Installers finish thousands of network outlets a year, often on a ladder or behind a cabinet. They need an unshielded Category 6 keystone jack, a socket for one four-pair cable, that they can wire with only a stripper and cutters. Punch-down tools get lost, and a badly seated core costs a return visit. Mistakes happen, so a jack must allow rewiring.

The jack fits from behind into standard wall plates and patch panels, beside others of its kind, and comes out without a tool. It works indoors and dry, and also feeds power to the connected device.

The maker moulds plastics and forms small metal parts. Ribs under 0.5 mm thick don't fill if deeper than three times their thickness. The line can solder each jack once, from one side.

| Need | Target or limit |
|---|---|
| Volume | 1,000,000 a year |
| Factory cost | €0.90 at most |
| Envelope | 19 mm wide, 26 mm high, 35 mm behind the panel's front |
| Mass | 10 g at most |
| Port | Eight-contact RJ45, IEC 60603-7, 750 matings |
| Panel | Hole 14.7 × 19.3 mm, sheet 1.5 mm; nose 14.5 × 16 mm |
| Hold in panel | 20 N push on the face |
| Release from panel | 20 N at most, by finger |
| Cable | Jacket 5 to 7 mm; solid cores 26 to 22 AWG, insulation 0.9 to 1.2 mm |
| Untwisted length | 13 mm at most |
| Wiring force | 60 N at most, finger and thumb |
| Near-end crosstalk | 54 dB at 100 MHz, 46 dB at 250 MHz |
| Current | 1.5 A a contact |
| Surroundings | −10 to 60 °C; plastics UL 94 V-0 |

---

Positions are in mm: x across, y back from the front face, z up from the cable's axis.

## Pressing eight cores home by hand

**1. Forks that cut through the insulation.** Stripping each core is slow, so each is pushed into a slotted metal fork. I estimate up to 16 N a core, still to be tested. Eight ask 8 × 16 = 128 N together; I size the drive for 160 N.

**2. Two columns of four forks.** Forks are 2.1 wide at a pitch of 3.0, which leaves at least 0.7 of plastic between their pockets. One row of eight spans 7 × 3.0 + 2.1 = 23.1, too wide for 19. Stood upright, it needs about 3.2 more at each end for tower, cap and cover walls: 29.5, over the 26 allowed. Two columns span 11.1.

**3. A loose cap and two hinged covers.** The installer lays the cores in a cap's notches and trims them. The covers then drive the cap forward. Webs inside them meet its rounded shoulders and end their stroke on a 15° ramp. I estimate 48 N of pinch, near the covers' rear edge, for 160 N on the cap. Halfway to the hinge it would pass 60 N, so the grip ribs lie close to that edge. A single cover with the same leverage would need about 96 N, over the limit, and would press one end of the cap only.

**4. The force stays in one piece.** The forks' shoulders push forward on the block's pocket floors; the covers' pins pull back on its lugs. Each of the four pins takes 160 / 4 = 40 N rearward. A pin is 2.2 thick and held at both ends, by the cover's side wall and an inner stay, with the lug between.

**5. No wrong way round.** A key rib on the block is as long as the fork towers. A reversed cap stops on it 25.1 − 18.8 = 6.3 off its seat, before any core meets a fork.

## A joint that presses by itself

**6. Fork slot.** At 0.28 it is 69% of the thinnest copper, 0.405, so every gauge spreads the tines. The thickest, 0.644, asks for (0.644 − 0.28) / 2 = 0.18 a side, and more at the tips. A straight fork would have only 0.09 beside it and would wedge in the plastic. I taper the tines to 1.5, which leaves 0.39.

**7. Fork tail.** The line solders once, from one side, and the contacts need that pass. The forks therefore get a sprung needle eye, 1.15 across its corners, pressed into a plated hole of 0.95. No solder heat reaches the block.

## Springs in a shallow port

**8. Hairpin contacts.** A plug lifts each contact by up to about 1 mm. A straight 0.45 bronze wire from holder to blade is 5.05 long and gives 5.2 N/mm. At 1 mm its stress is about 2,900 MPa. I run the wire forward over the plug and back, which gives an estimated 1 to 1.5 N. At the holder the stress is 1.5 × 5.05 / 0.0089 = about 850 MPa, against a proof stress of 900.

**9. A holder for the bending.** A glass-filled PBT bar grips each wire in a square hole, so the solder joint doesn't carry the moment. Its comb receives the free tips.

**10. Ribs between the bends.** Seven housing ribs, 0.37 thick, leave slots of 0.65 round the 0.45 wire. They are 0.9 deep, 2.4 times their thickness, so they fill.

**11. Crosstalk.** Behind the hairpins, contacts 1 and 2, 4 and 5, and 7 and 8 cross. An upright four-layer board adds plate capacitors on its inner layers, one stage at the contacts and one at the forks.

## Staying in the panel

**12. Hook below, latch above.** A fixed hook takes the hole's lower edge and a sprung latch the upper. The latch's peak stands 1.3 above the edge of a 19.3 hole. The polycarbonate arm, 9.1 long and 1.15 thick, gives 0.086 mm/N and its post 0.046, so pressing it clear at the catch takes 1.3 / 0.132 = about 10 N. A finger behind the panel can't reach the catch; on a plain arm it would press nearer the root and might need over 20 N. A raised pad close behind the panel, 6.15 from the root, takes the finger instead. Pressed there, the catch drops 0.046 + 0.031 = 0.077 mm/N, which makes 1.3 / 0.077 = about 17 N. The catch face is undercut by 0.15 to hold under a push.

## What cost and mass decide

**13. Plastic body.** Board, wires and forks weigh about 1 g of the 7 g total. Die-cast zinc is about six times as dense and would turn 6 g of plastic into some 36 g.

**14. Money where it works.** Unblended polycarbonate goes only into the loaded block and the cap; the housing is cheaper ABS. Gold covers 4 mm of each wire at the knee, with tin for 3 mm at the tail. Snaps replace screws.

## Making the pieces

- **Housing, ABS V0:** injection moulded; slides form the side pads and hook.
- **Holder, PBT-GF30 V0:** two-plate mould; pins form the contact holes.
- **Block, PC V0:** two plates with a stepped parting round the latch. The raised finger pad hides the catch face from the rear plate, so a slide from the side forms that face. Towers 2.1 thick leave at least 0.7 of plastic beside each fork's pocket.
- **Cap, PC V0:** two plates; all notches open along the pull.
- **Covers, PC-ABS V0:** two plates. Windows let pins form the upper cover's catch faces; the lower cover needs two slides.
- **Contacts, phosphor bronze:** wire formed and selectively plated, in three shapes.
- **Forks, phosphor bronze strip 0.35:** progressive die, then nickel and tin.
- **Board, FR4 1.6:** four layers, laminated, drilled, plated, etched and routed.
- **Bought:** a nylon cable tie, bagged loose.

## Assembly

1. Press the eight contacts into the holder.
2. Set the board over their tails and solder its open back, with the fork holes masked.
3. Set the block on the board.
4. Press the forks through the block into the board until their shoulders seat.
5. Slide on the cap, lay the covers' pins in the lugs and close them.
6. Snap on the housing. Its lips trap the pins; its ribs' round noses lead the hairpins into their slots.
7. Test continuity, insulation and crosstalk; bag with the tie.

## Check against the brief

- **Volume:** not shown. Moulded, stamped and wire-formed pieces suit it, but mould cavities and cycle times must be worked out for 1,000,000 a year; line rate to be tested.
- **Cost:** not costed, so €0.90 isn't shown; pieces and line time must be priced before tooling. ABS housing, short gold zones, press-fit forks and snaps serve it.
- **Envelope:** met; 17.1 of 19 wide, 23.4 of 26 high, 39.0 − 8.45 = 30.6 of 35 behind the panel's front.
- **Mass:** met; 6 g of plastic and 1 g of board and metal make 7 g, under 10.
- **Port:** not shown; the seating of plugs is to be tested. The catches end 2.4 behind the face, as in the standard. The plug's room counts from the catch: 8.9 − 2.4 = 6.5 for its body and, up to the holder's comb, 10.7 − 2.4 = 8.3 for its nose, where 6 and 8.3 are needed. With stops and comb 0.6 further forward it would be 5.9 and 7.7, too short for both. The nose has nothing to spare for tolerances, so the comb, and the housing's wall 0.1 behind it, must move back by their sum.
- **750 matings:** to be tested; the wire's stress margin is thin, and if it sets, the hairpin must be longer.
- **Panel fit:** met; the nose is 14.5 × 16, with at least 1.6 between catches and stops for the 1.5 sheet.
- **20 N push:** to be tested. I estimate that the latch drops about 1.0 of its 1.3, without friction.
- **Release:** to be tested. I estimate 17 N on the finger pad. Pressed to its stop, the latch's root fillet may reach 3% strain, so the housing must stop the arm sooner, just past the 1.3 it needs.
- **Cable:** the largest jacket passes a 7.2 hole; the tie's grip and the core range are to be tested.
- **Untwisted length:** met with the jacket pushed into its funnel, about 10.5 along the notches to the farthest trimmed end, under 13.
- **Wiring force:** to be tested. I estimate 48 N near the covers' rear edge, which lies 15.7 from the hinge. The middle of the grip ribs lies 13 from it, and takes at most 48 × 15.7 / 13 = 58 N. The foremost rib, 11.8 from it, could take 64 N, over the 60, so that rib must go.
- **Crosstalk:** to be tested. I estimate 55.8 and 46.4 dB for the worst pair with a middling plug, but up to 0.8 dB short with extreme ones. The housing ribs' coupling isn't in those figures and could bring 250 MHz to 45.9 dB. The capacitors are trimmed on an analyser before release. That must bring in both extreme plugs; if it can't, the board's two stages must be laid out anew.
- **Current:** to be tested. The wire carries 1.5 / 0.159 = 9.4 A/mm²; I estimate a 12 K rise with all eight loaded.
- **Surroundings:** the moulded pieces are V-0 grades, and the tie must be bought in one; temperature range to be tested.
- **Rewiring:** missed with the installer's own tools. The covers open only with a small blade through the upper cover's windows, which can slip into the hand. The catches need pads that finger and thumb squeeze from the sides; how these pass the upper cover's wall, while both covers swing, has to be worked out. The forks keep a set, so only the same or a thicker gauge may follow.
- **Housing snap:** the notch at the root of the side eyes may see 3 to 3.5% strain once, at assembly, near the limit for ABS. A rounder notch or a lower barb must reduce it before the mould is cut.

## To do next

1. Bring the capacitor trim up to date in the board's artwork, and work out the squeeze pads of the cover catches, which the model that follows doesn't have yet. It also still needs the comb and the wall behind it moved back, an earlier stop for the latch, the foremost grip ribs removed and less strain at the side eyes.
2. Hold the jack's release until plugs seat, the covers open by hand, and forces and crosstalk are measured within their limits.

design.py (build123d, millimetres) builds the pieces and their assembly, and ends with product, the parts list, where each made piece names the folder of its shop programs. Its other words: bodies: what moves as one, the first standing still; joins: how the copies of a body hold; joints: a tree, each at 0 in the pose drawn; after: joints that move first; holds_by: the pair that keeps a setting, or hand, or load; flexible: thin and springy; stops: copies that meet at the end of a range; order: each copy with the way it comes from, and how far; show: about six seconds of the product at work; stands: false if it is held, hung or bolted down; mounted: what a wall, door or bench holds; comes_out: pulls right out; part_of: the larger machine; limbs: a latch, tab or flap that bends as part of its piece; yearly: how many are made in a year; spec: the ratings, loads, sizes and flows of such a product; turn: leaves its place by turning; tools: tool points with their payload.

FILE: design.py
"""Cat6 unshielded toolless keystone jack. x runs across, y back from the front face, z up from the cable's axis."""
from math import cos, radians, sin, tan

from build123d import *

DRAFT = 0.5
LEAN = tan(radians(DRAFT))
WALL, EDGE_R = 1.05, 0.3
FIT, PLAY, CATCH_PLAY = 0.1, 0.2, 0.15  # room round pieces that sit still, round pieces that move, and behind barbs

# Housing: keystone standard, for a hole of 14.7 x 19.3 in sheet of 1.5
FACE_W, FACE_H, HOUSING_L = 14.5, 16.0, 14.3
PANEL_FRONT, PANEL_BACK = 8.45, 10.2
RAMP_Y, RAMP_R, LIP_Z, LIP_L = 11.4, 6.0, 8.7, 0.5
LIP_NOTCH = 0.9  # the lower cover's stays swing into the lower lip
LABEL_W, LABEL_H, LABEL_Z, LABEL_DEPTH = 12.4, 3.1, 5.5, 0.2
PAD_X, PAD_H, PAD_END, PAD_R = 8.4, 11.8, 14.0, 0.6
TAB_H, TAB_KNEE, TAB_END, TAB_END_H = 6.4, 14.8, 15.9, 4.6
SLOT_Y, SLOT_L, SLOT_H = 11.3, 1.0, 6.8
SLOT_DEPTH, LEDGE_L = 0.4, 0.6  # behind a ledge the slot goes right through the pad, so that the eye can spring
EYE_Y, EYE_L, EYE_H = 13.4, 1.3, 4.9
HOOK_W, HOOK_Y, HOOK_H, HOOK_LAND = 9.7, 5.8, 1.4, 0.5  # fixed panel hook, and the stop behind it, which slopes for a tilted panel
ROOM_W, ROOM_H, ROOM_Y = 12.3, 13.8, 11.8  # seat of the contact holder
LOFT_Y, LOFT_Z, LOFT_GAP = 1.85, 3.7, 8.9  # room for the hairpins, between two ledges that guide the plug's top
RELIEF_H = 10.6  # the wall is open behind each pad, which can then spring
CORING_X, CORING_Z, CORING_W, CORING_H, CORING_Y = 5.2, -6.85, 1.8, 1.6, 4.0  # pockets under the plug's rails

# Plug opening: RJ45 jack, IEC 60603-7
PLUG_W, PLUG_H, PLUG_Z = 11.91, 6.83, -0.75
MOUTH, LEAD_IN = 0.12, 0.15  # the standard's sizes hold at the stop; the mouth is wider by the draft, and chamfered
NOTCH_W, NOTCH_Z = 6.3, -5.85
THROAT_W, SILL_Z, SILL_L = 4.06, -7.4, 0.8
THROAT_Z = -7.0
CATCH_Y, STOP_Y, STOP_Z = 2.4, 8.9, -3.1
BACK_Y, BACK_LOW, BACK_TOP = 10.8, -5.1, -2.0

# Spring contacts: RJ45 pitch. The plug's blades lift the knees by 0.7 to 1, with 1 to 1.45 N
WIRE_D, PITCH, WAYS, BEND_R = 0.45, 1.02, 8, 1.0
WIRE_GRADE = "CuSn8 (C5210) drawn spring-hard, tensile strength 1000 MPa, proof stress 900 MPa at least"
GOLD_L, TIN_L = 4, 3  # plated lengths at the knee and the tail
KNEE_Y, SLOPE, DROOP = 6.5, 45, 1
KNEE_Z = 1.15
HAIRPIN_Y, HAIRPIN_LOW, HAIRPIN = 2.2, 2.9, 172  # its foremost and lowest place, and its angle
TIP_Y, LEAD = 11.2, 0.7  # the free tip, and how far tails stand out of the board
PRELOAD = 0.5  # degrees by which the free hairpin stands wider, so that its tip presses on the comb
# Behind the hairpins 1 crosses 2, 4 crosses 5 and 7 crosses 8, against crosstalk; 3 and 6 run straight on.
# For each row: radius of the hairpin, start of the jog, its shift sideways and the height of the tail
ROWS = {"low": (1.1, 3.9, PITCH, 3.5), "high": (1.1, 4.7, -PITCH, 5.3), "middle": (1.5, 4.3, 0, 4.4)}
JOG_L = 1.6
DIVIDER_T, DIVIDER_L = PITCH - WIRE_D - PLAY, 0.9  # ribs of the housing that keep the hairpins apart and end flush with the plug's roof
TIP_Z = KNEE_Z - (TIP_Y - KNEE_Y) * tan(radians(DROOP))
CONTACTS = [((i - (WAYS - 1) / 2) * PITCH, list(ROWS)[i % 3]) for i in range(WAYS)]
TAILS = [(x + ROWS[row][2], ROWS[row][3]) for x, row in CONTACTS]

# Contact holder
HOLE_Z, HOLE_H, HOLES = -0.95, 0.9, ((-3.0, 0.8), (0, 2.6), (3.0, 0.8))
HOLDER_T, HOLDER_LOW = 1.1, -3.5
BAR_W, BAR_LOW = 9.0, 2.5  # the bar that the contacts are pressed into, and which bears their bending
GRIP, FUNNEL = 0.44, 0.15  # its holes are square: the round wire beds into four flats, and doesn't burst the bar
RAIL_X, RAIL_Y = 5.3, 6.1
COMB_W, COMB_Y, COMB_LOW, COMB_TOP, GROOVE_W = 8.7, 10.7, 0, 2.9, 0.57
FOOT_W, FOOT_H = 7.6, 1.0

# Circuit board
BOARD_W, BOARD_T, BOARD_R = 12.2, 1.6, 0.5
BOARD_BACK = HOUSING_L + BOARD_T
WIRE_HOLE, IDC_HOLE = 0.65, 0.95

# Insulation displacement forks for 22 to 26 AWG, with press-fit tails
IDC_T, IDC_W, IDC_L = 0.35, 2.1, 7.4
IDC_TIP_W = 1.5  # the tines taper, so that they spread clear of the pocket's walls and press the copper by themselves
IDC_SLOT, IDC_SLOT_L, IDC_MOUTH_W, IDC_MOUTH_L = 0.28, 4.7, 1.1, 1.3
IDC_X, IDC_PITCH, IDC_SEAT = 5.1, 3.0, 17.1
TAIL_W, TAIL_NECK, TAIL_POINT = 1.1, 0.8, 0.4  # a needle eye, drawn free: the board's hole squeezes it, and lets nose and neck pass
TAIL_WEB, TAIL_LAND, TAIL_EYE_L, TAIL_EYE_R = 0.3, 0.6, 2.2, 0.1
TAIL_L, TAIL_EYE_Y = IDC_SEAT - HOUSING_L + LEAD, HOUSING_L + BOARD_T / 2 - IDC_SEAT
IDC_ZS = [(1.5 - i) * IDC_PITCH for i in range(WAYS // 2)]
IDCS = [(side * IDC_X, z) for side in (-1, 1) for z in IDC_ZS]

# IDC block, with the keystone latch, which a hole of 19.3 keeps bent by 0.2
LATCH_W, LATCH_T, LATCH_Z, LATCH_ROOT_Z, LATCH_R, POST_T = 9.7, 1.15, 11.5, 10.6, 1.4, 1.3
LATCH_PEAK_Y, LATCH_PEAK_Z, LATCH_HOOK = 8.25, 12.6, 0.15  # the catch face is undercut, and holds on under load
LATCH_NOSE = [(7.2, 10.25), (5.7, 10.35), (5.7, 10.55), (6.85, 11.7)]  # the ramp runs on down to the tip, where a tilted panel meets it
FINGER_Y, FINGER_Z, FINGER_L, FINGER_H = 11.25, 11.5, 1.3, 1.6  # middle and size of the latch's finger pad; the open upper cover rests behind it
PIVOT_Y, PIVOT_Z, PIN_D = 15.5, 8.2, 2.2
LUG_X, LUG_TOP, LUG_KNEE = 6.1, 10.2, 17.9
HEEL_X, HEEL_Y, HEEL_LOW, HEEL_TOP = 5.5, 20.0, 6.1, 7.6  # a heel braces each lug against the tower
BARB_X, BARB_Y, BARB_LAND = 7.6, EYE_Y + EYE_L - FIT, 0.3
BLOCK_W, BLOCK_H, BLOCK_BACK, HOLLOW_W = 14.4, 14.5, 18.8, 8.3
LATCH_ROOT = BLOCK_BACK - LATCH_R
TOWER_T, TOWER_H, TOWER_END, TOWER_SLOT, TOWER_LOW, TOWER_FLARE = 2.1, 13.2, 25.1, 1.2, 20.0, 0.8
CORE_Y = 22.2  # where the cable's cores, 0.9 to 1.2 across, come to lie: 1 deep in the forks' slots
KEY_W = 2.0

# Wire cap
CAP_W, CAP_H, CAP_T, CAP_R, CAP_CORNER, CAP_PLAY = 14.5, 15.4, 1.2, 1.2, 0.5, 0.15
CAP_BACK = TOWER_END + FIT + CAP_T
CABLE_HOLE, FUNNEL_ANGLE, CAP_NOTCH, CAP_FLARE = 7.2, 30, 0.9, 0.6

# Covers
COVER_X, COVER_IN, COVER_Z, COVER_R, SEAM = 8.4, 7.35, 10.6, 1.2, 0.05
COVER_FRONT, COVER_NOTCH = 14.2, 19.1
RIB_Y, RIB_PITCH, RIB_L, RIB_W, RIB_H, RIBS = 28.5, 1.2, 11.0, 0.7, 0.2, 3  # near the rear edge, where the pinch is least, and between the windows
WINDOW_Y, WINDOW_L, WINDOW_W = 29.8, 2.3, 1.5
STAY_X, STAY_T, STAY_LOW, STAY_TOP, STAY_END = 4.95, WALL, 7.8, 10.1, 23.6  # a stay holds each pin's inner end, beside the latch
PRESS_X, PRESS_T, PRESS_R, CAM_ANGLE, CAM_RISE = 4.45, 1.2, 0.3, 15, 0.4  # press webs, which end their stroke on a ramp
HOOP_X, HOOP_Y, HOOP_T, HOOP_ROOT, HOOP_TIP = 7.25, 29.5, 1.25, 4.9, 4.0  # catches
HOOP_EYE, HOOP_BAR, HOOP_CATCH, HOOP_BITE, HOOP_BARB = 1.9, 1.25, 7.4, 0.5, 0.8
COLLAR_BORE, COLLAR_Y, COLLAR_END = CABLE_HOLE / 2, 31.9, 35.8  # for cable of 5 to 7
TIE_W, SADDLE_LIP, SADDLE_RIDGE = 2.6, 0.6, 0.4  # seat of the cable tie
SADDLE_END = COLLAR_END + TIE_W + SADDLE_LIP
GATE_X, GATE_Z = 5.3, 7.4  # the catches swing in through two gaps in the upper cover's rear wall
# side outlines (y, z), each cover with its plate upward
COVER_NOSE = [(TAB_END + PLAY, SEAM), (TAB_END + PLAY, (TAB_END_H + PLAY) / 2), (TAB_KNEE + FIT, TAB_H / 2 + PLAY + FIT),
              (COVER_FRONT, TAB_H / 2 + PAD_R), (COVER_FRONT + 0.1, LIP_Z), (15.5, COVER_Z)]
UPPER_TAIL = [(31.8, COVER_Z), (33.0, 9.1), (34.4, 2.6), (35.7, -0.5), (35.8, -5.4), (35.5, -7.6),
              (34.2, -8.3), (33.9, -5.2), (33.3, -2.2), (31.0, SEAM)]  # the legs lie just outside the lower cover's swing
LOWER_TAIL = [(30.7, COVER_Z), (33.0, 8.2), (33.05, 2.3), (30.8, SEAM)]
UPPER_ROOM = [(31.3, COVER_Z - WALL), (32.0, 8.6), (33.3, 2.3), (34.5, -0.7), (34.6, -COVER_Z)]
LOWER_ROOM = [(30.2, COVER_Z - WALL), (31.9, 7.7), (32.1, -COVER_Z)]
UNDER = COVER_Z - WALL
NOTCH_X = COVER_IN + WALL * LEAN

AXIS_Z = COVER_Z + RIB_H
STANDING, HANGING = (Align.CENTER, Align.MIN), (Align.CENTER, Align.MAX)


def forward(y):
    """Sketch plane (x, z) at y that extrudes toward the front."""
    return Plane.XZ.offset(-y)


def rearward(y):
    """Sketch plane (-x, z) at y that extrudes toward the cable."""
    return Plane((0, y, 0), x_dir=(-1, 0, 0), z_dir=(0, 1, 0))


def plug_room():
    """The RJ45 opening: body, stops, latch notch, and the throat between the two catches."""
    with BuildPart() as room:
        with BuildSketch(rearward(0)), Locations((0, PLUG_Z)):
            Rectangle(PLUG_W + MOUTH, PLUG_H + MOUTH)
        extrude(amount=BACK_Y, taper=DRAFT)
        with BuildSketch(rearward(STOP_Y)), Locations((0, STOP_Z)):
            Rectangle(FACE_W, PLUG_H, align=HANGING)
        extrude(amount=BACK_Y - STOP_Y, mode=Mode.SUBTRACT)
        with BuildSketch(rearward(0)), Locations((0, NOTCH_Z)):
            Rectangle(NOTCH_W + MOUTH, PLUG_Z - NOTCH_Z, align=STANDING)
        extrude(amount=BACK_Y, taper=DRAFT)
        with BuildSketch(Plane.YZ):
            Polygon((0, SILL_Z), (SILL_L, THROAT_Z), (CATCH_Y, THROAT_Z), (CATCH_Y, PLUG_Z), (0, PLUG_Z), align=None)
        extrude(amount=THROAT_W / 2, both=True)
    return room.part


def rear_room():
    """All that is hollowed from the housing's back."""
    roof = PLUG_Z + PLUG_H / 2
    with BuildPart() as dividers:  # their round noses lead the hairpins in as the housing goes on
        with BuildSketch(rearward(LOFT_Y)), GridLocations(PITCH, 0, WAYS - 1, 1):
            Rectangle(DIVIDER_T, ROOM_H / 2, align=STANDING)
        extrude(amount=DIVIDER_L, taper=DRAFT)
        fillet(edges().group_by(Axis.Y)[-1].filter_by(Axis.Z), LEAD_IN)
    with BuildPart() as room:
        with BuildSketch(rearward(ROOM_Y)):
            Rectangle(ROOM_W, ROOM_H)
        extrude(amount=HOUSING_L - ROOM_Y)
        with BuildSketch(rearward(ROOM_Y)):
            Rectangle(FACE_W, RELIEF_H)
        extrude(amount=TAB_END - ROOM_Y, taper=-DRAFT)
        with BuildSketch(forward(ROOM_Y)):  # openings over and under the back wall
            with Locations((0, BACK_TOP)):
                Rectangle(ROOM_W, roof - BACK_TOP, align=STANDING)
            with Locations((0, NOTCH_Z)):
                Rectangle(NOTCH_W + PLAY, BACK_LOW - NOTCH_Z, align=STANDING)
        extrude(amount=ROOM_Y - BACK_Y)
        for low, high, width in ((LOFT_Z, ROOM_H / 2, ROOM_W), (roof - PLAY, LOFT_Z + WALL, LOFT_GAP)):
            with BuildSketch(forward(ROOM_Y)), Locations((0, low)):
                Rectangle(width, high - low, align=STANDING)
            extrude(amount=ROOM_Y - LOFT_Y, taper=DRAFT)
        add(dividers.part, mode=Mode.SUBTRACT)
        with BuildSketch(forward(ROOM_Y)), Locations((-CORING_X, CORING_Z), (CORING_X, CORING_Z)):
            Rectangle(CORING_W, CORING_H, align=STANDING)
        extrude(amount=ROOM_Y - CORING_Y, taper=DRAFT)
        with BuildSketch(rearward(CATCH_Y)), Locations((0, THROAT_Z)):  # the channel behind the catches
            Rectangle(NOTCH_W, NOTCH_Z + MOUTH - THROAT_Z, align=STANDING)
        extrude(amount=HOUSING_L - CATCH_Y, taper=-DRAFT)
    return room.part


def make_housing():
    top, lip_y = FACE_H / 2, HOUSING_L - LIP_L
    with BuildPart() as pad:  # stops the panel, and its eye snaps over a barb of the block
        with BuildSketch(Plane.YZ.offset(FACE_W / 2)):
            half = [(PANEL_BACK, PAD_H / 2), (PAD_END, PAD_H / 2), (PAD_END, TAB_H / 2), (TAB_KNEE, TAB_H / 2), (TAB_END, TAB_END_H / 2)]
            Polygon(*half, *[(y, -z) for y, z in reversed(half)], align=None)
            fillet(vertices().group_by(Axis.X)[0], PAD_R)
            fillet([v for v in vertices() if abs(v.X - PAD_END) < FIT and abs(v.Y) < TAB_H / 2 + FIT], PAD_R)
        extrude(amount=PAD_X - FACE_W / 2)
        fillet(faces().sort_by(Axis.X)[-1].edges().sort_by(Axis.Y)[0], EDGE_R)
        with BuildSketch(Plane.YZ):
            for y, length, height in ((SLOT_Y, SLOT_L, SLOT_H), (EYE_Y, EYE_L, EYE_H)):
                with Locations((y + length / 2, 0)):
                    RectangleRounded(length, height, EDGE_R)
        extrude(amount=PAD_X, mode=Mode.SUBTRACT)
        with BuildSketch(rearward(SLOT_Y)), Locations((-FACE_W / 2, 0)):
            Rectangle(PAD_X - FACE_W / 2 - SLOT_DEPTH, SLOT_H, align=(Align.MAX, Align.CENTER))
        extrude(amount=LEDGE_L)
    with BuildPart() as housing:
        with BuildSketch(Plane.YZ):
            Polygon((0, -top), (RAMP_Y, -top), (lip_y, -LIP_Z), (HOUSING_L, -LIP_Z), (HOUSING_L, LIP_Z), (lip_y, LIP_Z),
                    (RAMP_Y, top + RAMP_Y * LEAN), (0, top), align=None)
            fillet(vertices().group_by(Axis.X)[2], WALL)
            fillet(vertices().group_by(Axis.X)[1], RAMP_R)
        extrude(amount=FACE_W / 2, both=True)
        fillet([e for e in edges() if e.center().Y < FIT or (abs(e.center().X) > FIT and e.center().Y < HOUSING_L - FIT)], EDGE_R)
        chamfer(faces().sort_by(Axis.Y)[-1].edges().sort_by(Axis.Z)[-1], EDGE_R)
        with BuildSketch(Plane.YZ.offset(STAY_X - FIT), Plane.YZ.offset(-LUG_X)):
            Polygon((HOUSING_L, LIP_NOTCH - LIP_Z), (HOUSING_L, -LIP_Z), (HOUSING_L - 2 * LIP_NOTCH, -LIP_Z), align=None)
        extrude(amount=LUG_X - STAY_X + FIT, dir=(1, 0, 0), mode=Mode.SUBTRACT)
        with BuildSketch(Plane.YZ):
            Polygon((HOOK_Y, -top), (PANEL_FRONT - HOOK_LAND, -top - HOOK_H), (PANEL_FRONT, -top - HOOK_H), (PANEL_FRONT, -top), align=None)
            Polygon((PANEL_BACK, EDGE_R - top), (PANEL_BACK, -top), (PANEL_BACK + HOOK_LAND, -top - HOOK_H),
                    (PANEL_BACK + HOOK_H, -top - HOOK_H), (PANEL_BACK + HOOK_H, EDGE_R - top), align=None)
        extrude(amount=HOOK_W / 2, both=True)
        add(plug_room(), mode=Mode.SUBTRACT)
        chamfer(faces().sort_by(Axis.Y)[0].inner_wires()[0].edges(), LEAD_IN)
        add([pad.part, pad.part.mirror(Plane.YZ)])
        add(rear_room(), mode=Mode.SUBTRACT)
        with BuildSketch(rearward(0)), Locations((0, LABEL_Z)):
            Rectangle(LABEL_W, LABEL_H)
        extrude(amount=LABEL_DEPTH, mode=Mode.SUBTRACT)
    return housing.part


def contact_corners(row):
    """Corners of a contact's centre line, from the solder tail through jog, hairpin, brow and knee to the free tip; and their radii."""
    radius, jog_y, shift, tail_z = ROWS[row]
    top, fall, steep = HAIRPIN_LOW + 2 * radius, tan(radians(180 - HAIRPIN)), tan(radians(SLOPE))
    point = HAIRPIN_Y + radius - radius * tan(radians(HAIRPIN / 2))
    brow = (KNEE_Z + KNEE_Y * steep - top - point * fall) / (steep - fall)
    corners = [(shift, BOARD_BACK + LEAD, tail_z), (shift, jog_y + JOG_L, tail_z), (0, jog_y, top), (0, point, top),
               (0, brow, top - (brow - point) * fall), (0, KNEE_Y, KNEE_Z), (0, TIP_Y, TIP_Z)]
    return corners, [BEND_R, BEND_R, radius, BEND_R, BEND_R]


def spring_contact(row):
    corners, radii = contact_corners(row)
    with BuildPart() as contact:
        with BuildLine() as path:
            FilletPolyline(*corners, radius=radii)
        with BuildSketch(Plane(corners[0], z_dir=(0, -1, 0))):
            Circle(WIRE_D / 2)
        sweep(path=path.line)
    return contact.part


def make_low_contact():
    return spring_contact("low")


def make_middle_contact():
    return spring_contact("middle")


def make_high_contact():
    return spring_contact("high")


def make_holder():
    back, top = ROOM_Y + HOLDER_T, ROOM_H / 2 - FIT / 2
    with BuildPart() as holder:
        with BuildSketch(rearward(ROOM_Y)), Locations((0, top)):
            Rectangle(ROOM_W - 2 * FIT, top - HOLDER_LOW, align=HANGING)
        extrude(amount=HOLDER_T)
        with BuildSketch(forward(ROOM_Y)), Locations((-RAIL_X, top), (RAIL_X, top)):  # rails between the housing's ledges and its ceiling
            Rectangle(HOLDER_T, top - LOFT_Z - FIT, align=HANGING)
        extrude(amount=ROOM_Y - RAIL_Y, taper=DRAFT)
        with BuildSketch(rearward(back)), Locations((0, top)):  # the bar stands off the board, so that the solder can vent
            Rectangle(BAR_W, top - BAR_LOW, align=HANGING)
        extrude(amount=HOUSING_L - PLAY - back)
        with BuildSketch(rearward(back)), Locations((0, HOLDER_LOW), (0, top - FOOT_H)):  # feet that back it against the board
            Rectangle(FOOT_W, FOOT_H, align=STANDING)
        extrude(amount=HOUSING_L - back)
        with BuildSketch(forward(ROOM_Y)):  # the comb, on whose floor the free tips rest
            with Locations((0, COMB_LOW)):
                Rectangle(COMB_W, COMB_TOP - COMB_LOW, align=STANDING)
            with Locations([(x, TIP_Z - WIRE_D / 2) for x, _ in CONTACTS]):
                Rectangle(GROOVE_W, COMB_TOP, align=STANDING, mode=Mode.SUBTRACT)
        extrude(amount=ROOM_Y - COMB_Y)
        with BuildSketch(rearward(ROOM_Y)):
            for x, width in HOLES:
                with Locations((x, HOLE_Z)):
                    Rectangle(width, HOLE_H)
        extrude(amount=HOLDER_T, mode=Mode.SUBTRACT)
        with BuildSketch(forward(HOUSING_L)), Locations(TAILS):
            Rectangle(GRIP, GRIP)
        extrude(amount=HOUSING_L - ROOM_Y, mode=Mode.SUBTRACT)
        with BuildSketch(forward(ROOM_Y + FUNNEL)), Locations(TAILS):
            Rectangle(GRIP, GRIP)
        extrude(amount=FUNNEL, taper=-45, mode=Mode.SUBTRACT)
    return holder.part


def make_board():
    with BuildPart() as board:
        with BuildSketch():
            RectangleRounded(BOARD_W, BOARD_W, BOARD_R)
            with Locations(TAILS):
                Circle(WIRE_HOLE / 2, mode=Mode.SUBTRACT)
            with Locations(IDCS):
                Circle(IDC_HOLE / 2, mode=Mode.SUBTRACT)
        extrude(amount=BOARD_T)
    return board.part


def tail_flank():
    """One side of the tail's bulge, from nose to neck; it is widest in the middle of the board."""
    steps = ((TAIL_NECK, -TAIL_EYE_L), (TAIL_W, -TAIL_LAND), (TAIL_W, TAIL_LAND), (TAIL_NECK, TAIL_EYE_L))
    return [(width / 2, TAIL_EYE_Y + length / 2) for width, length in steps]


def eye_outline():
    """The opening that lets the tail spring in the board's hole."""
    half = [(x - TAIL_WEB, y) for x, y in tail_flank()]
    return half + [(-x, y) for x, y in reversed(half)]

def idc_outline():
    """The fork's blank, from the tail's point round the tines; its shoulders lie at y = 0."""
    half = [(TAIL_POINT / 2, -TAIL_L), *tail_flank(), (TAIL_NECK / 2, 0), (IDC_W / 2, 0), (IDC_W / 2, IDC_L - IDC_SLOT_L), (IDC_TIP_W / 2, IDC_L)]
    return half + [(-x, y) for x, y in reversed(half)]


def make_idc():
    with BuildPart() as idc:
        with BuildSketch():
            Polygon(*idc_outline(), align=None)
            Polygon(*eye_outline(), align=None, mode=Mode.SUBTRACT)
            fillet(vertices(Select.LAST), TAIL_EYE_R)
            with Locations((0, IDC_L)):  # the slot that bites the copper, and the V that slices the insulation
                SlotOverall(2 * IDC_SLOT_L, IDC_SLOT, rotation=90, mode=Mode.SUBTRACT)
                Polygon((IDC_MOUTH_W / 2, 0), (-IDC_MOUTH_W / 2, 0), (-IDC_SLOT / 2, -IDC_MOUTH_L), (IDC_SLOT / 2, -IDC_MOUTH_L),
                        align=None, mode=Mode.SUBTRACT)
        extrude(amount=IDC_T)
    return idc.part

def wire_slots(width, bottom, mouth, flare):
    """Outlines (y, z) of the four round-bottomed slots for a row of cores, which open toward mouth with a lead-in."""
    way, r = (1 if mouth > bottom else -1), width / 2
    wide = r + abs(mouth - bottom) * LEAN
    with BuildSketch() as slot:
        with BuildLine():
            half = [(bottom, r), (mouth - way * flare, wide), (mouth, wide + flare / 2)]
            Polyline(*half, *[(y, -z) for y, z in reversed(half)])
            ThreePointArc((bottom, -r), (bottom - way * r, 0), (bottom, r))
        make_face()
    return [Pos(0, z) * slot.sketch for z in IDC_ZS]


def latch_top(y):
    """Height of the latch's arm, which falls from the barb to the root."""
    return LATCH_Z + (LATCH_ROOT_Z - LATCH_Z) * (y - PANEL_FRONT) / (BLOCK_BACK - PANEL_FRONT)


def make_block():
    top, post, seat = BLOCK_H / 2, BLOCK_BACK - POST_T, (BOARD_W + FIT) / 2
    rim = top - (BLOCK_BACK - HOUSING_L) * LEAN
    with BuildPart() as latch:
        with BuildSketch(Plane.YZ):
            knee = (post, latch_top(post) - LATCH_T)
            Polygon(*LATCH_NOSE, (LATCH_PEAK_Y, LATCH_PEAK_Z), (PANEL_FRONT + LATCH_HOOK, LATCH_PEAK_Z), (PANEL_FRONT, LATCH_Z),
                    (BLOCK_BACK, LATCH_ROOT_Z), (BLOCK_BACK, top - PLAY), (post - PAD_R, top - PLAY), (post, top + PAD_R), knee, align=None)
            fillet(vertices().sort_by_distance((BLOCK_BACK, LATCH_ROOT_Z))[0], LATCH_R)
            fillet(vertices().sort_by_distance(knee)[0], EDGE_R)
            with Locations((FINGER_Y, FINGER_Z)):
                RectangleRounded(FINGER_L, FINGER_H, EDGE_R)
        extrude(amount=LATCH_W, both=True)
        with BuildSketch(forward(BLOCK_BACK)):
            Rectangle(LATCH_W, 3 * LATCH_PEAK_Z)
        extrude(amount=BLOCK_BACK, taper=DRAFT, mode=Mode.INTERSECT)
    with BuildPart() as block:
        with BuildSketch(Plane.YZ.offset(LUG_X)):  # lugs that bear the covers' pull
            Polygon((PIVOT_Y, top - PLAY), (HEEL_Y, top - PLAY), (HEEL_Y, HEEL_TOP), (LUG_KNEE, LUG_TOP), (PIVOT_Y, LUG_TOP), align=None)
            mirror(about=Plane.XZ)
        extrude(amount=BLOCK_W / 2 - LUG_X)
        with BuildSketch(rearward(BLOCK_BACK)), Locations((HEEL_X, HEEL_LOW), (HEEL_X, -top)):
            Rectangle(BLOCK_W / 2 - HEEL_X, top - HEEL_LOW, align=Align.MIN)
        extrude(amount=HEEL_Y - BLOCK_BACK)
        mirror(about=Plane.YZ)
        with BuildSketch(Plane.YZ):
            Polygon((HOUSING_L, -rim), (BLOCK_BACK, -top), (BLOCK_BACK, top), (HOUSING_L, rim), align=None)
        extrude(amount=BLOCK_W / 2, both=True)
        with BuildSketch(Plane.YZ.offset(STAY_X - FIT), Plane.YZ.offset(FIT - STAY_X - FACE_W)):  # seats of the pins, which the housing's lips close
            with Locations((HOUSING_L, PIVOT_Z), (HOUSING_L, -PIVOT_Z)):
                SlotCenterToCenter(2 * (PIVOT_Y - HOUSING_L), PIN_D + PLAY)
        extrude(amount=FACE_W, mode=Mode.SUBTRACT)
        with BuildSketch(rearward(HOUSING_L)):
            Rectangle(BLOCK_W, 3 * LUG_TOP)
        extrude(amount=BLOCK_BACK, taper=DRAFT, mode=Mode.INTERSECT)
        with BuildSketch(forward(HOUSING_L)):  # ears that centre it in the housing
            Rectangle(BLOCK_W, RELIEF_H - 2 * FIT)
            Rectangle(2 * seat, RELIEF_H, mode=Mode.SUBTRACT)
        extrude(amount=HOUSING_L - EYE_Y)
        with BuildSketch():  # barbs for the housing's eyes
            Polygon((seat, EYE_Y), (BLOCK_W / 2, EYE_Y), (BARB_X, BARB_Y - BARB_LAND), (BARB_X, BARB_Y), (seat, BARB_Y), align=None)
            mirror(about=Plane.YZ)
        extrude(amount=(EYE_H - PLAY) / 2, both=True)
        with BuildSketch(rearward(BLOCK_BACK)), Locations((-IDC_X, 0), (IDC_X, 0)):
            Rectangle(TOWER_T, TOWER_H)
        extrude(amount=TOWER_END - BLOCK_BACK, taper=DRAFT)
        with BuildSketch(Plane.YZ):
            add(wire_slots(TOWER_SLOT, TOWER_LOW, TOWER_END, TOWER_FLARE))
        extrude(amount=BLOCK_W, both=True, mode=Mode.SUBTRACT)
        with BuildSketch(rearward(BLOCK_BACK)), Locations((0, -top)):  # a key as long as the towers: turned round, the cap doesn't go on
            Rectangle(KEY_W, CAP_T, align=STANDING)
        extrude(amount=TOWER_END - BLOCK_BACK, taper=DRAFT)
        for y0, y1, places, width, height, taper in (
            (HOUSING_L, BOARD_BACK, [(0, 0)], 2 * seat, 2 * seat, DRAFT),  # the board's seat
            (BOARD_BACK, post, [(0, 0)], HOLLOW_W, BOARD_W - PLAY, DRAFT),  # room for the contacts' solder joints
            (BOARD_BACK, IDC_SEAT, IDCS, IDC_T + FIT / 2, TAIL_W + FIT / 2, 0),
            (IDC_SEAT, TOWER_END, IDCS, IDC_T + FIT / 2, IDC_W + FIT / 2, -DRAFT),  # each fork stands on the floor of its pocket
        ):
            with BuildSketch(rearward(y0)), Locations(places):
                Rectangle(width, height)
            extrude(amount=y1 - y0, taper=taper, mode=Mode.SUBTRACT)
        add(latch.part)
    return block.part


def make_cap():
    channel, inside, floor = TOWER_T + PLAY, TOWER_H + CAP_PLAY, CAP_BACK - CAP_T
    room = 2 * (IDC_X - WALL) - channel
    with BuildPart() as cap:
        with BuildSketch(rearward(BLOCK_BACK)):
            RectangleRounded(CAP_W, CAP_H, CAP_CORNER)
        extrude(amount=CAP_BACK - BLOCK_BACK, taper=DRAFT)
        with BuildSketch(Plane.YZ), Locations((CAP_BACK / 2, 0)):  # round shoulders, on which the covers' press webs ride
            RectangleRounded(CAP_BACK, CAP_H, CAP_R)
        extrude(amount=CAP_W, both=True, mode=Mode.INTERSECT)
        with BuildSketch(rearward(BLOCK_BACK)):  # a channel that slides on each row of towers, room for the pairs, and the keyway
            with Locations((-IDC_X, 0), (IDC_X, 0)):
                Rectangle(channel, inside)
            Rectangle(room, inside)
            Rectangle(KEY_W + PLAY, CAP_H, align=HANGING)
        extrude(amount=floor - BLOCK_BACK, taper=DRAFT, mode=Mode.SUBTRACT)
        with BuildSketch(rearward(BLOCK_BACK)), GridLocations(CAP_W, CAP_H, 2, 2):  # its corners clear the lugs' heels
            Rectangle(CAP_W - 2 * (HEEL_X - FIT), CAP_H - 2 * (HEEL_LOW - FIT))
        extrude(amount=HEEL_Y + FIT - BLOCK_BACK, mode=Mode.SUBTRACT)
        with BuildSketch(forward(CAP_BACK)):  # the jacket passes the back wall and seats in a funnel
            Circle(CABLE_HOLE / 2)
        extrude(amount=CAP_T, mode=Mode.SUBTRACT)
        with BuildSketch(forward(floor)):
            Circle(CABLE_HOLE / 2)
        extrude(amount=CAP_T, taper=FUNNEL_ANGLE, mode=Mode.SUBTRACT)
        with BuildSketch(Plane.YZ):  # notches that pinch each core on both sides of its fork
            add(wire_slots(CAP_NOTCH, CORE_Y, BLOCK_BACK, CAP_FLARE))
        extrude(amount=CAP_W, both=True, mode=Mode.SUBTRACT)
    return cap.part


def cover_prism(outline, half_width, radius=0):
    """A side outline drawn across a cover: half_width to each side at the plate, and wider by the draft toward the seam."""
    with BuildPart() as prism:
        with BuildSketch(Plane.YZ):
            Polygon(*outline, align=None)
            if radius:
                fillet(vertices().filter_by_position(Axis.Y, COVER_Z / 2, COVER_Z + FIT), radius)
        extrude(amount=FACE_W, both=True)
        with BuildSketch(Plane.XY.offset(-COVER_Z)):
            Rectangle(2 * (half_width + 2 * COVER_Z * LEAN), 3 * COLLAR_END)
        extrude(amount=2 * COVER_Z + WALL, taper=DRAFT, mode=Mode.INTERSECT)
    return prism.part


def cover_room(back):
    """The inside of a cover, open toward the front."""
    return cover_prism([(0, -COVER_Z), (0, UNDER), *back], COVER_IN)


def cover_shell(tail, back):
    """What both covers share: plate, side walls, half a cable collar, pivot pins, grip ribs and press webs."""
    collar_r, face, cam = COLLAR_BORE + WALL, CAP_BACK + CAM_RISE, radians(CAM_ANGLE)
    neck = PIVOT_Z + (PIN_D - FIT) / 2
    foot = CAP_H / 2 - CAP_R - (CAP_R + CAM_RISE) / tan(cam) + (CAP_R + SEAM) / sin(cam)  # of the ramp, which is tangent to the cap's shoulder
    with BuildPart() as press:  # its front edge cams the cap home, and it is braced by the rear wall
        with BuildSketch(Plane.YZ.offset(PRESS_X)):
            Polygon((face - (UNDER - foot) * tan(cam), UNDER), (face, foot), (face + foot * LEAN, FIT), (COLLAR_END, FIT), (COLLAR_END, UNDER), align=None)
            fillet(vertices().sort_by_distance((face, 0))[0], PRESS_R)
        extrude(amount=PRESS_T, both=True)
        with BuildSketch(Plane((PRESS_X, 0, UNDER), x_dir=(1, 0, 0), z_dir=(0, 0, -1))):
            Rectangle(PRESS_T, 3 * COLLAR_END)
        extrude(amount=UNDER, taper=DRAFT, mode=Mode.INTERSECT)
        add(cover_room(back), mode=Mode.INTERSECT)
    with BuildPart() as shell:
        with BuildSketch(rearward(COLLAR_Y)):
            Circle(collar_r)
        extrude(amount=COLLAR_END - COLLAR_Y)
        split(bisect_by=Plane.XY.offset(SEAM))
        with BuildSketch(Plane.XY.offset(SEAM)), Locations((0, COLLAR_Y)):  # the collar's root
            Rectangle(2 * collar_r + WALL, LOWER_TAIL[2][0] - COLLAR_Y, align=STANDING)
        extrude(amount=COLLAR_BORE)
        outer = cover_prism(COVER_NOSE + tail, COVER_X, COVER_R)
        add(outer.fillet(EDGE_R, [e for e in outer.edges() if e.center().Z > COVER_Z / 2 and abs(e.center().X) > COVER_IN]))
        with BuildSketch(forward(COLLAR_END)):
            Circle(COLLAR_BORE)
        extrude(amount=COLLAR_END, mode=Mode.SUBTRACT)
        add(cover_room(back), mode=Mode.SUBTRACT)
        with BuildSketch(Plane.XY.offset(UNDER)):  # the plate is cut back round the latch and the lugs
            RectangleRounded(2 * NOTCH_X, 2 * COVER_NOTCH, COVER_R / 2)
        extrude(amount=WALL, mode=Mode.SUBTRACT)
        with BuildSketch(Plane.YZ.offset(STAY_X)), Locations((PIVOT_Y, PIVOT_Z)):
            Circle(PIN_D / 2)
        mirror(extrude(amount=COVER_IN + PLAY - STAY_X), about=Plane.YZ)
        with BuildSketch(Plane.YZ.offset(STAY_X)):
            Polygon((PIVOT_Y, BLOCK_H / 2 + FIT), (BLOCK_BACK - FIT, STAY_LOW), (STAY_END, STAY_LOW), (STAY_END + WALL, STAY_TOP), (COVER_NOTCH, STAY_TOP),
                    (PIVOT_Y + PIN_D / 2, neck), (PIVOT_Y, neck), align=None)
        mirror(extrude(amount=STAY_T), about=Plane.YZ)
        with BuildSketch(Plane.XY.offset(COVER_Z)), Locations((0, RIB_Y)), GridLocations(0, RIB_PITCH, 1, RIBS):
            SlotOverall(RIB_L, RIB_W)
        extrude(amount=RIB_H, taper=45)
        add([press.part, press.part.mirror(Plane.YZ)])
    return shell.part


def rear_gaps():
    """What the upper cover's rear wall leaves open: all below the seam, and a gap for each catch."""
    with BuildPart() as gaps:
        add(cover_prism([(WINDOW_Y + WINDOW_L / 2, -COVER_Z), (WINDOW_Y + WINDOW_L / 2, GATE_Z), (SADDLE_END, GATE_Z), (SADDLE_END, -COVER_Z)], COVER_IN))
        with BuildSketch(Plane.XY.offset(SEAM)):
            Rectangle(2 * GATE_X, 3 * COLLAR_END)
        extrude(amount=COVER_Z, taper=-DRAFT, mode=Mode.SUBTRACT)
    return gaps.part


def make_upper_cover():
    tip, root, catch = HOOP_X - HOOP_BITE, COVER_IN + PLAY, HOOP_CATCH - CATCH_PLAY
    front = HOOP_Y - HOOP_EYE / 2 + PLAY
    with BuildPart() as barb:  # with a lead-in from below and one from behind, so that either cover may shut first
        with BuildSketch(rearward(front)):
            Polygon((root, catch), (tip, catch), (tip, catch - BARB_LAND), (root, catch - 1.5 * HOOP_BAR), align=None)
        extrude(amount=WINDOW_L)
        with BuildSketch():
            Polygon((-root, front), (-tip, front), (-tip, front + HOOP_BARB), (-root, front + HOOP_BARB + HOOP_BAR), align=None)
        extrude(amount=COVER_Z, dir=(0, 0, 1), mode=Mode.INTERSECT)
    with BuildPart() as cover:
        add(cover_shell(UPPER_TAIL, UPPER_ROOM))
        add(rear_gaps(), mode=Mode.SUBTRACT)
        with BuildSketch(Plane.XY.offset(UNDER)), Locations((0, WINDOW_Y)), GridLocations(2 * NOTCH_X - WINDOW_W, 0, 2, 1):
            Rectangle(WINDOW_W, WINDOW_L)  # windows, through which the catches are pried
        extrude(amount=WALL, mode=Mode.SUBTRACT)
        add([barb.part, barb.part.mirror(Plane.YZ)])
    return cover.part


def make_lower_cover():
    inner, end, slant = HOOP_X - HOOP_T, -HOOP_CATCH - HOOP_BAR, LEAN * UNDER
    with BuildPart() as hoop:  # springs over a barb of the upper cover
        with BuildSketch(forward(HOOP_Y)):
            Polygon((inner - 2 * slant, UNDER), (inner, end), (HOOP_X - HOOP_BITE, end), (HOOP_X, end + 2 * HOOP_BITE), (HOOP_X + slant, SEAM),
                    (COVER_IN + PLAY, SEAM), (COVER_IN + PLAY, UNDER), align=None)
        extrude(amount=HOOP_ROOT, both=True)
        with BuildSketch(Plane.YZ), Locations((HOOP_Y, 0)):
            half = [(HOOP_TIP / 2 - HOOP_BAR / 2, end), (HOOP_TIP / 2, -HOOP_CATCH), (HOOP_ROOT / 2, SEAM), (HOOP_ROOT / 2 + slant, UNDER)]
            Polygon(*half, *[(-y, z) for y, z in reversed(half)], align=None)
            with Locations((0, SEAM)):
                Rectangle(HOOP_EYE, HOOP_CATCH + SEAM, align=HANGING, mode=Mode.SUBTRACT)
        extrude(amount=COVER_X, mode=Mode.INTERSECT)
        add(cover_room(LOWER_ROOM), mode=Mode.INTERSECT)
        with BuildSketch(Plane.YZ.offset(HOOP_X + slant)):  # it clears the upper cover at the slanted seam
            Polygon(*LOWER_TAIL[2:], (LOWER_TAIL[2][0], SEAM), align=None)
        extrude(amount=WALL, dir=(1, 0, 0), mode=Mode.SUBTRACT)
    with BuildPart() as saddle:  # a cable tie draws the jacket onto its ridge
        outer, lip, ridge = COLLAR_BORE + WALL, SADDLE_END - SADDLE_LIP, COLLAR_END + TIE_W / 2
        with BuildSketch():
            Polygon((COLLAR_BORE, COLLAR_END), (outer, COLLAR_END), (outer, lip), (outer + WALL / 2, lip), (outer + WALL / 2, SADDLE_END),
                    (COLLAR_BORE, SADDLE_END), (COLLAR_BORE, ridge + SADDLE_LIP), (COLLAR_BORE - SADDLE_RIDGE, ridge + PLAY),
                    (COLLAR_BORE - SADDLE_RIDGE, ridge - PLAY), (COLLAR_BORE, ridge - SADDLE_LIP), align=None)
        revolve(axis=Axis.Y)
        split(bisect_by=Plane.XY.offset(SEAM))
    with BuildPart() as cover:
        add(cover_shell(LOWER_TAIL, LOWER_ROOM))
        add([hoop.part, hoop.part.mirror(Plane.YZ), saddle.part])
    return cover.part


def cap_stroke(angle):
    """How far the cap stands off its seat when a cover that is open by angle bears on its shoulder."""
    reach, drop, turn, cam = CAP_BACK - CAP_R - PIVOT_Y, PIVOT_Z - CAP_H / 2 + CAP_R, radians(angle), radians(CAM_ANGLE)
    on_flat = (reach + CAM_RISE + drop * sin(turn)) / cos(turn)
    on_ramp = (reach * cos(cam) - drop * sin(cam) + drop * sin(turn + cam)) / cos(turn + cam)
    return round(min(on_flat, on_ramp) - reach, 2)


if __name__ == "__main__":
    low_contact, middle_contact, high_contact, idc = make_low_contact(), make_middle_contact(), make_high_contact(), make_idc()
    assembly = Compound(children=[
        Location((0, 0, AXIS_Z)) * make_housing(),  # Housing-1
        Location((0, 0, AXIS_Z)) * make_holder(),  # Contact holder-1
        *[Location((x, 0, AXIS_Z)) * low_contact for x, row in CONTACTS if row == "low"],  # Low spring contact
        *[Location((x, 0, AXIS_Z)) * middle_contact for x, row in CONTACTS if row == "middle"],  # Middle spring contact
        *[Location((x, 0, AXIS_Z)) * high_contact for x, row in CONTACTS if row == "high"],  # High spring contact
        Location((0, BOARD_BACK, AXIS_Z), (90, 0, 0)) * make_board(),  # Circuit board-1
        *[Location((x - IDC_T / 2, IDC_SEAT, AXIS_Z + z), (0, 90, 0)) * idc for x, z in IDCS],  # IDC fork
        Location((0, 0, AXIS_Z)) * make_block(),  # IDC block-1
        Location((0, 0, AXIS_Z)) * make_cap(),  # Wire cap-1
        Location((0, 0, AXIS_Z)) * make_upper_cover(),  # Upper cover-1
        Location((0, 0, AXIS_Z), (0, 180, 0)) * make_lower_cover(),  # Lower cover-1
    ])

SPRINGS = [f"{row.title()} spring contact-{i // 3 + 1}" for i, (_, row) in enumerate(CONTACTS)]
FORKS = [f"IDC fork-{i + 1}" for i in range(WAYS)]
UPPER_OPEN, LOWER_OPEN, WORK_OPEN, PRY, LATCH_PRESS = 103.1, 130, 60, 6, 11.35  # degrees
CAP_OUT = 8
UPPER_HINGE = {"at": [0, PIVOT_Y, AXIS_Z + PIVOT_Z], "axis": [1, 0, 0]}
LOWER_HINGE = {"at": [0, PIVOT_Y, AXIS_Z - PIVOT_Z], "axis": [-1, 0, 0]}
PRIED, CAUGHT = {"left catch": PRY, "right catch": PRY}, {"left catch": 0, "right catch": 0}
WHITE = "#ebeae8 plastic"

product = {
    "name": "Cat6 UTP toolless keystone jack",
    "yearly": 1000000,
    "pieces": {
        "Housing": {"folder": "housing", "material": "ABS V0", "finish": WHITE},
        "Contact holder": {"folder": "holder", "material": "PBT-GF30 V0", "finish": WHITE},
        "IDC block": {"folder": "block", "material": "PC V0", "finish": WHITE},
        **{f"{row.title()} spring contact": {"folder": f"{row}_contact", "material": "phosphor bronze", "finish": "gold", "flexible": True} for row in ROWS},
        "Circuit board": {"folder": "board", "material": "FR4", "finish": "#10261a plastic"},
        "IDC fork": {"folder": "idc", "material": "phosphor bronze", "finish": "tin"},
        "Wire cap": {"folder": "cap", "material": "PC V0", "finish": WHITE},
        "Upper cover": {"folder": "upper_cover", "material": "PC-ABS V0", "finish": WHITE},
        "Lower cover": {"folder": "lower_cover", "material": "PC-ABS V0", "finish": WHITE},
    },
    "bodies": {"jack": ["Housing-1"], "upper cover": ["Upper cover-1"], "lower cover": ["Lower cover-1"], "cap": ["Wire cap-1"]},
    "joins": [["Housing-1", "IDC block-1", "snap"], *[[fork, "Circuit board-1", "press"] for fork in FORKS],
              *[[wire, "Contact holder-1", "press"] for wire in SPRINGS], *[[wire, "Circuit board-1", "solder"] for wire in SPRINGS]],
    # both catches hold both covers, and the covers may also swing together
    "joints": [
        {"name": "upper", "type": "hinge", "on": "jack", "moves": "upper cover", **UPPER_HINGE, "range": [0, UPPER_OPEN],
         "after": PRIED, "holds_by": ["Upper cover-1", "left catch"]},
        {"name": "lower", "type": "hinge", "on": "jack", "moves": "lower cover", **LOWER_HINGE, "range": [0, LOWER_OPEN],
         "after": {"upper": WORK_OPEN}, "holds_by": ["right catch", "Upper cover-1"]},
        {"name": "cap", "type": "slide", "on": "jack", "moves": "cap", "at": [0, BLOCK_BACK, AXIS_Z], "axis": [0, 1, 0], "range": [0, CAP_OUT],
         "after": {"upper": WORK_OPEN, "lower": WORK_OPEN}, "comes_out": True},
    ],
    "stops": [{"joint": "cap", "at": 0, "between": ["Wire cap-1", "IDC block-1"]},
              {"joint": "upper", "at": 0, "between": ["Upper cover-1", "Lower cover-1"]},
              {"joint": "latch", "at": LATCH_PRESS, "between": ["latch", "Housing-1"]},
              {"joint": "upper", "at": UPPER_OPEN, "between": ["Upper cover-1", "latch"]},
              {"joint": "lower", "at": LOWER_OPEN, "between": ["Lower cover-1", "Housing-1"]}],

    "limbs": [  # latch and catches bend along their length, and the barbs cam the catches aside on closing
        {"name": "latch", "of": "IDC block-1", "box": [[-STAY_X, 0, LIP_Z], [STAY_X, LATCH_ROOT, LATCH_PEAK_Z + PLAY]],
         "at": [0, LATCH_ROOT, AXIS_Z + latch_top(LATCH_ROOT) - LATCH_T / 2], "axis": [1, 0, 0], "range": [0, LATCH_PRESS]},
        *[{"name": name, "of": "Lower cover-1",
           "box": [[way * HOOP_X - 2, HOOP_Y - HOOP_ROOT / 2 - PLAY, -COVER_Z], [way * HOOP_X + 2, HOOP_Y + HOOP_ROOT / 2 + PLAY, 0]],
           "at": [-way * (HOOP_X - HOOP_T / 2), HOOP_Y, AXIS_Z], "axis": [0, way, 0], "range": [0, PRY]}
          for name, way in (("left catch", 1), ("right catch", -1))],
    ],
    "order": [
        {"put": ["Contact holder-1"]},
        {"put": SPRINGS, "from": [0, -1, 0], "travel": 12},  # laid in a comb and pressed in together, to the machine's stop
        {"put": ["Circuit board-1"], "from": [0, 1, 0], "travel": 6},  # its open back is then soldered, with the forks' holes masked
        {"put": ["IDC block-1"], "from": [0, 1, 0], "travel": 14},
        {"put": FORKS, "from": [0, 1, 0], "travel": 14},  # pressed through the block into the board, until their shoulders seat
        {"put": ["Wire cap-1"], "from": [0, 1, 0], "travel": CAP_OUT},
        {"put": ["Lower cover-1"], "turn": {**LOWER_HINGE, "angle": WORK_OPEN}, "path": [[0, -1.5, 0], [0, 0, -12]]},
        {"put": ["Upper cover-1"], "turn": {**UPPER_HINGE, "angle": WORK_OPEN}, "path": [[0, -1.5, 0], [0, 0, 12]]},
        {"put": ["Housing-1"], "from": [0, -1, 0], "travel": 16},
    ],

    "show": [
        {"move": PRIED, "seconds": 0.3},
        {"move": {"upper": WORK_OPEN}, "seconds": 0.8},
        {"move": {**CAUGHT, "lower": WORK_OPEN}, "seconds": 0.8},
        {"move": {"cap": CAP_OUT}, "seconds": 0.7},
        {"move": {"cap": cap_stroke(28)}, "seconds": 0.6},
        *[{"move": {"lower": angle, "upper": angle, "cap": cap_stroke(angle)}, "seconds": 0.3, "steady": True} for angle in range(28, 0, -7)],
        {"move": PRIED, "seconds": 0.1},
        {"move": {"lower": 0, "upper": 0, "cap": 0}, "seconds": 0.3},
        {"move": CAUGHT, "seconds": 0.2},
        {"move": {"latch": LATCH_PRESS}, "seconds": 0.4},
        {"move": {"latch": 0}, "seconds": 0.4},
    ],
    # the installer's cable and its tie, which comes loose in the bag, are left out
    "stands": False, "mounted": ["Housing-1"], "part_of": "patch panel or wall plate",
    "spec": {"mates": [["Housing-1", "RJ45 jack"], ["Housing-1", "keystone jack"]],
             "swap": {"pull": [0, 1, 0], "grip": "Upper cover-1", "release": "latch", "tools": False},  # it tips off its hook first
             "amps": {"Low spring contact-1": 1.5, "Middle spring contact-1": 1.5, "High spring contact-1": 1.5, "IDC fork-1": 1.5},  # and so each of the eight ways
             "size": [17, SADDLE_END, 23.5], "grams": 7},
}
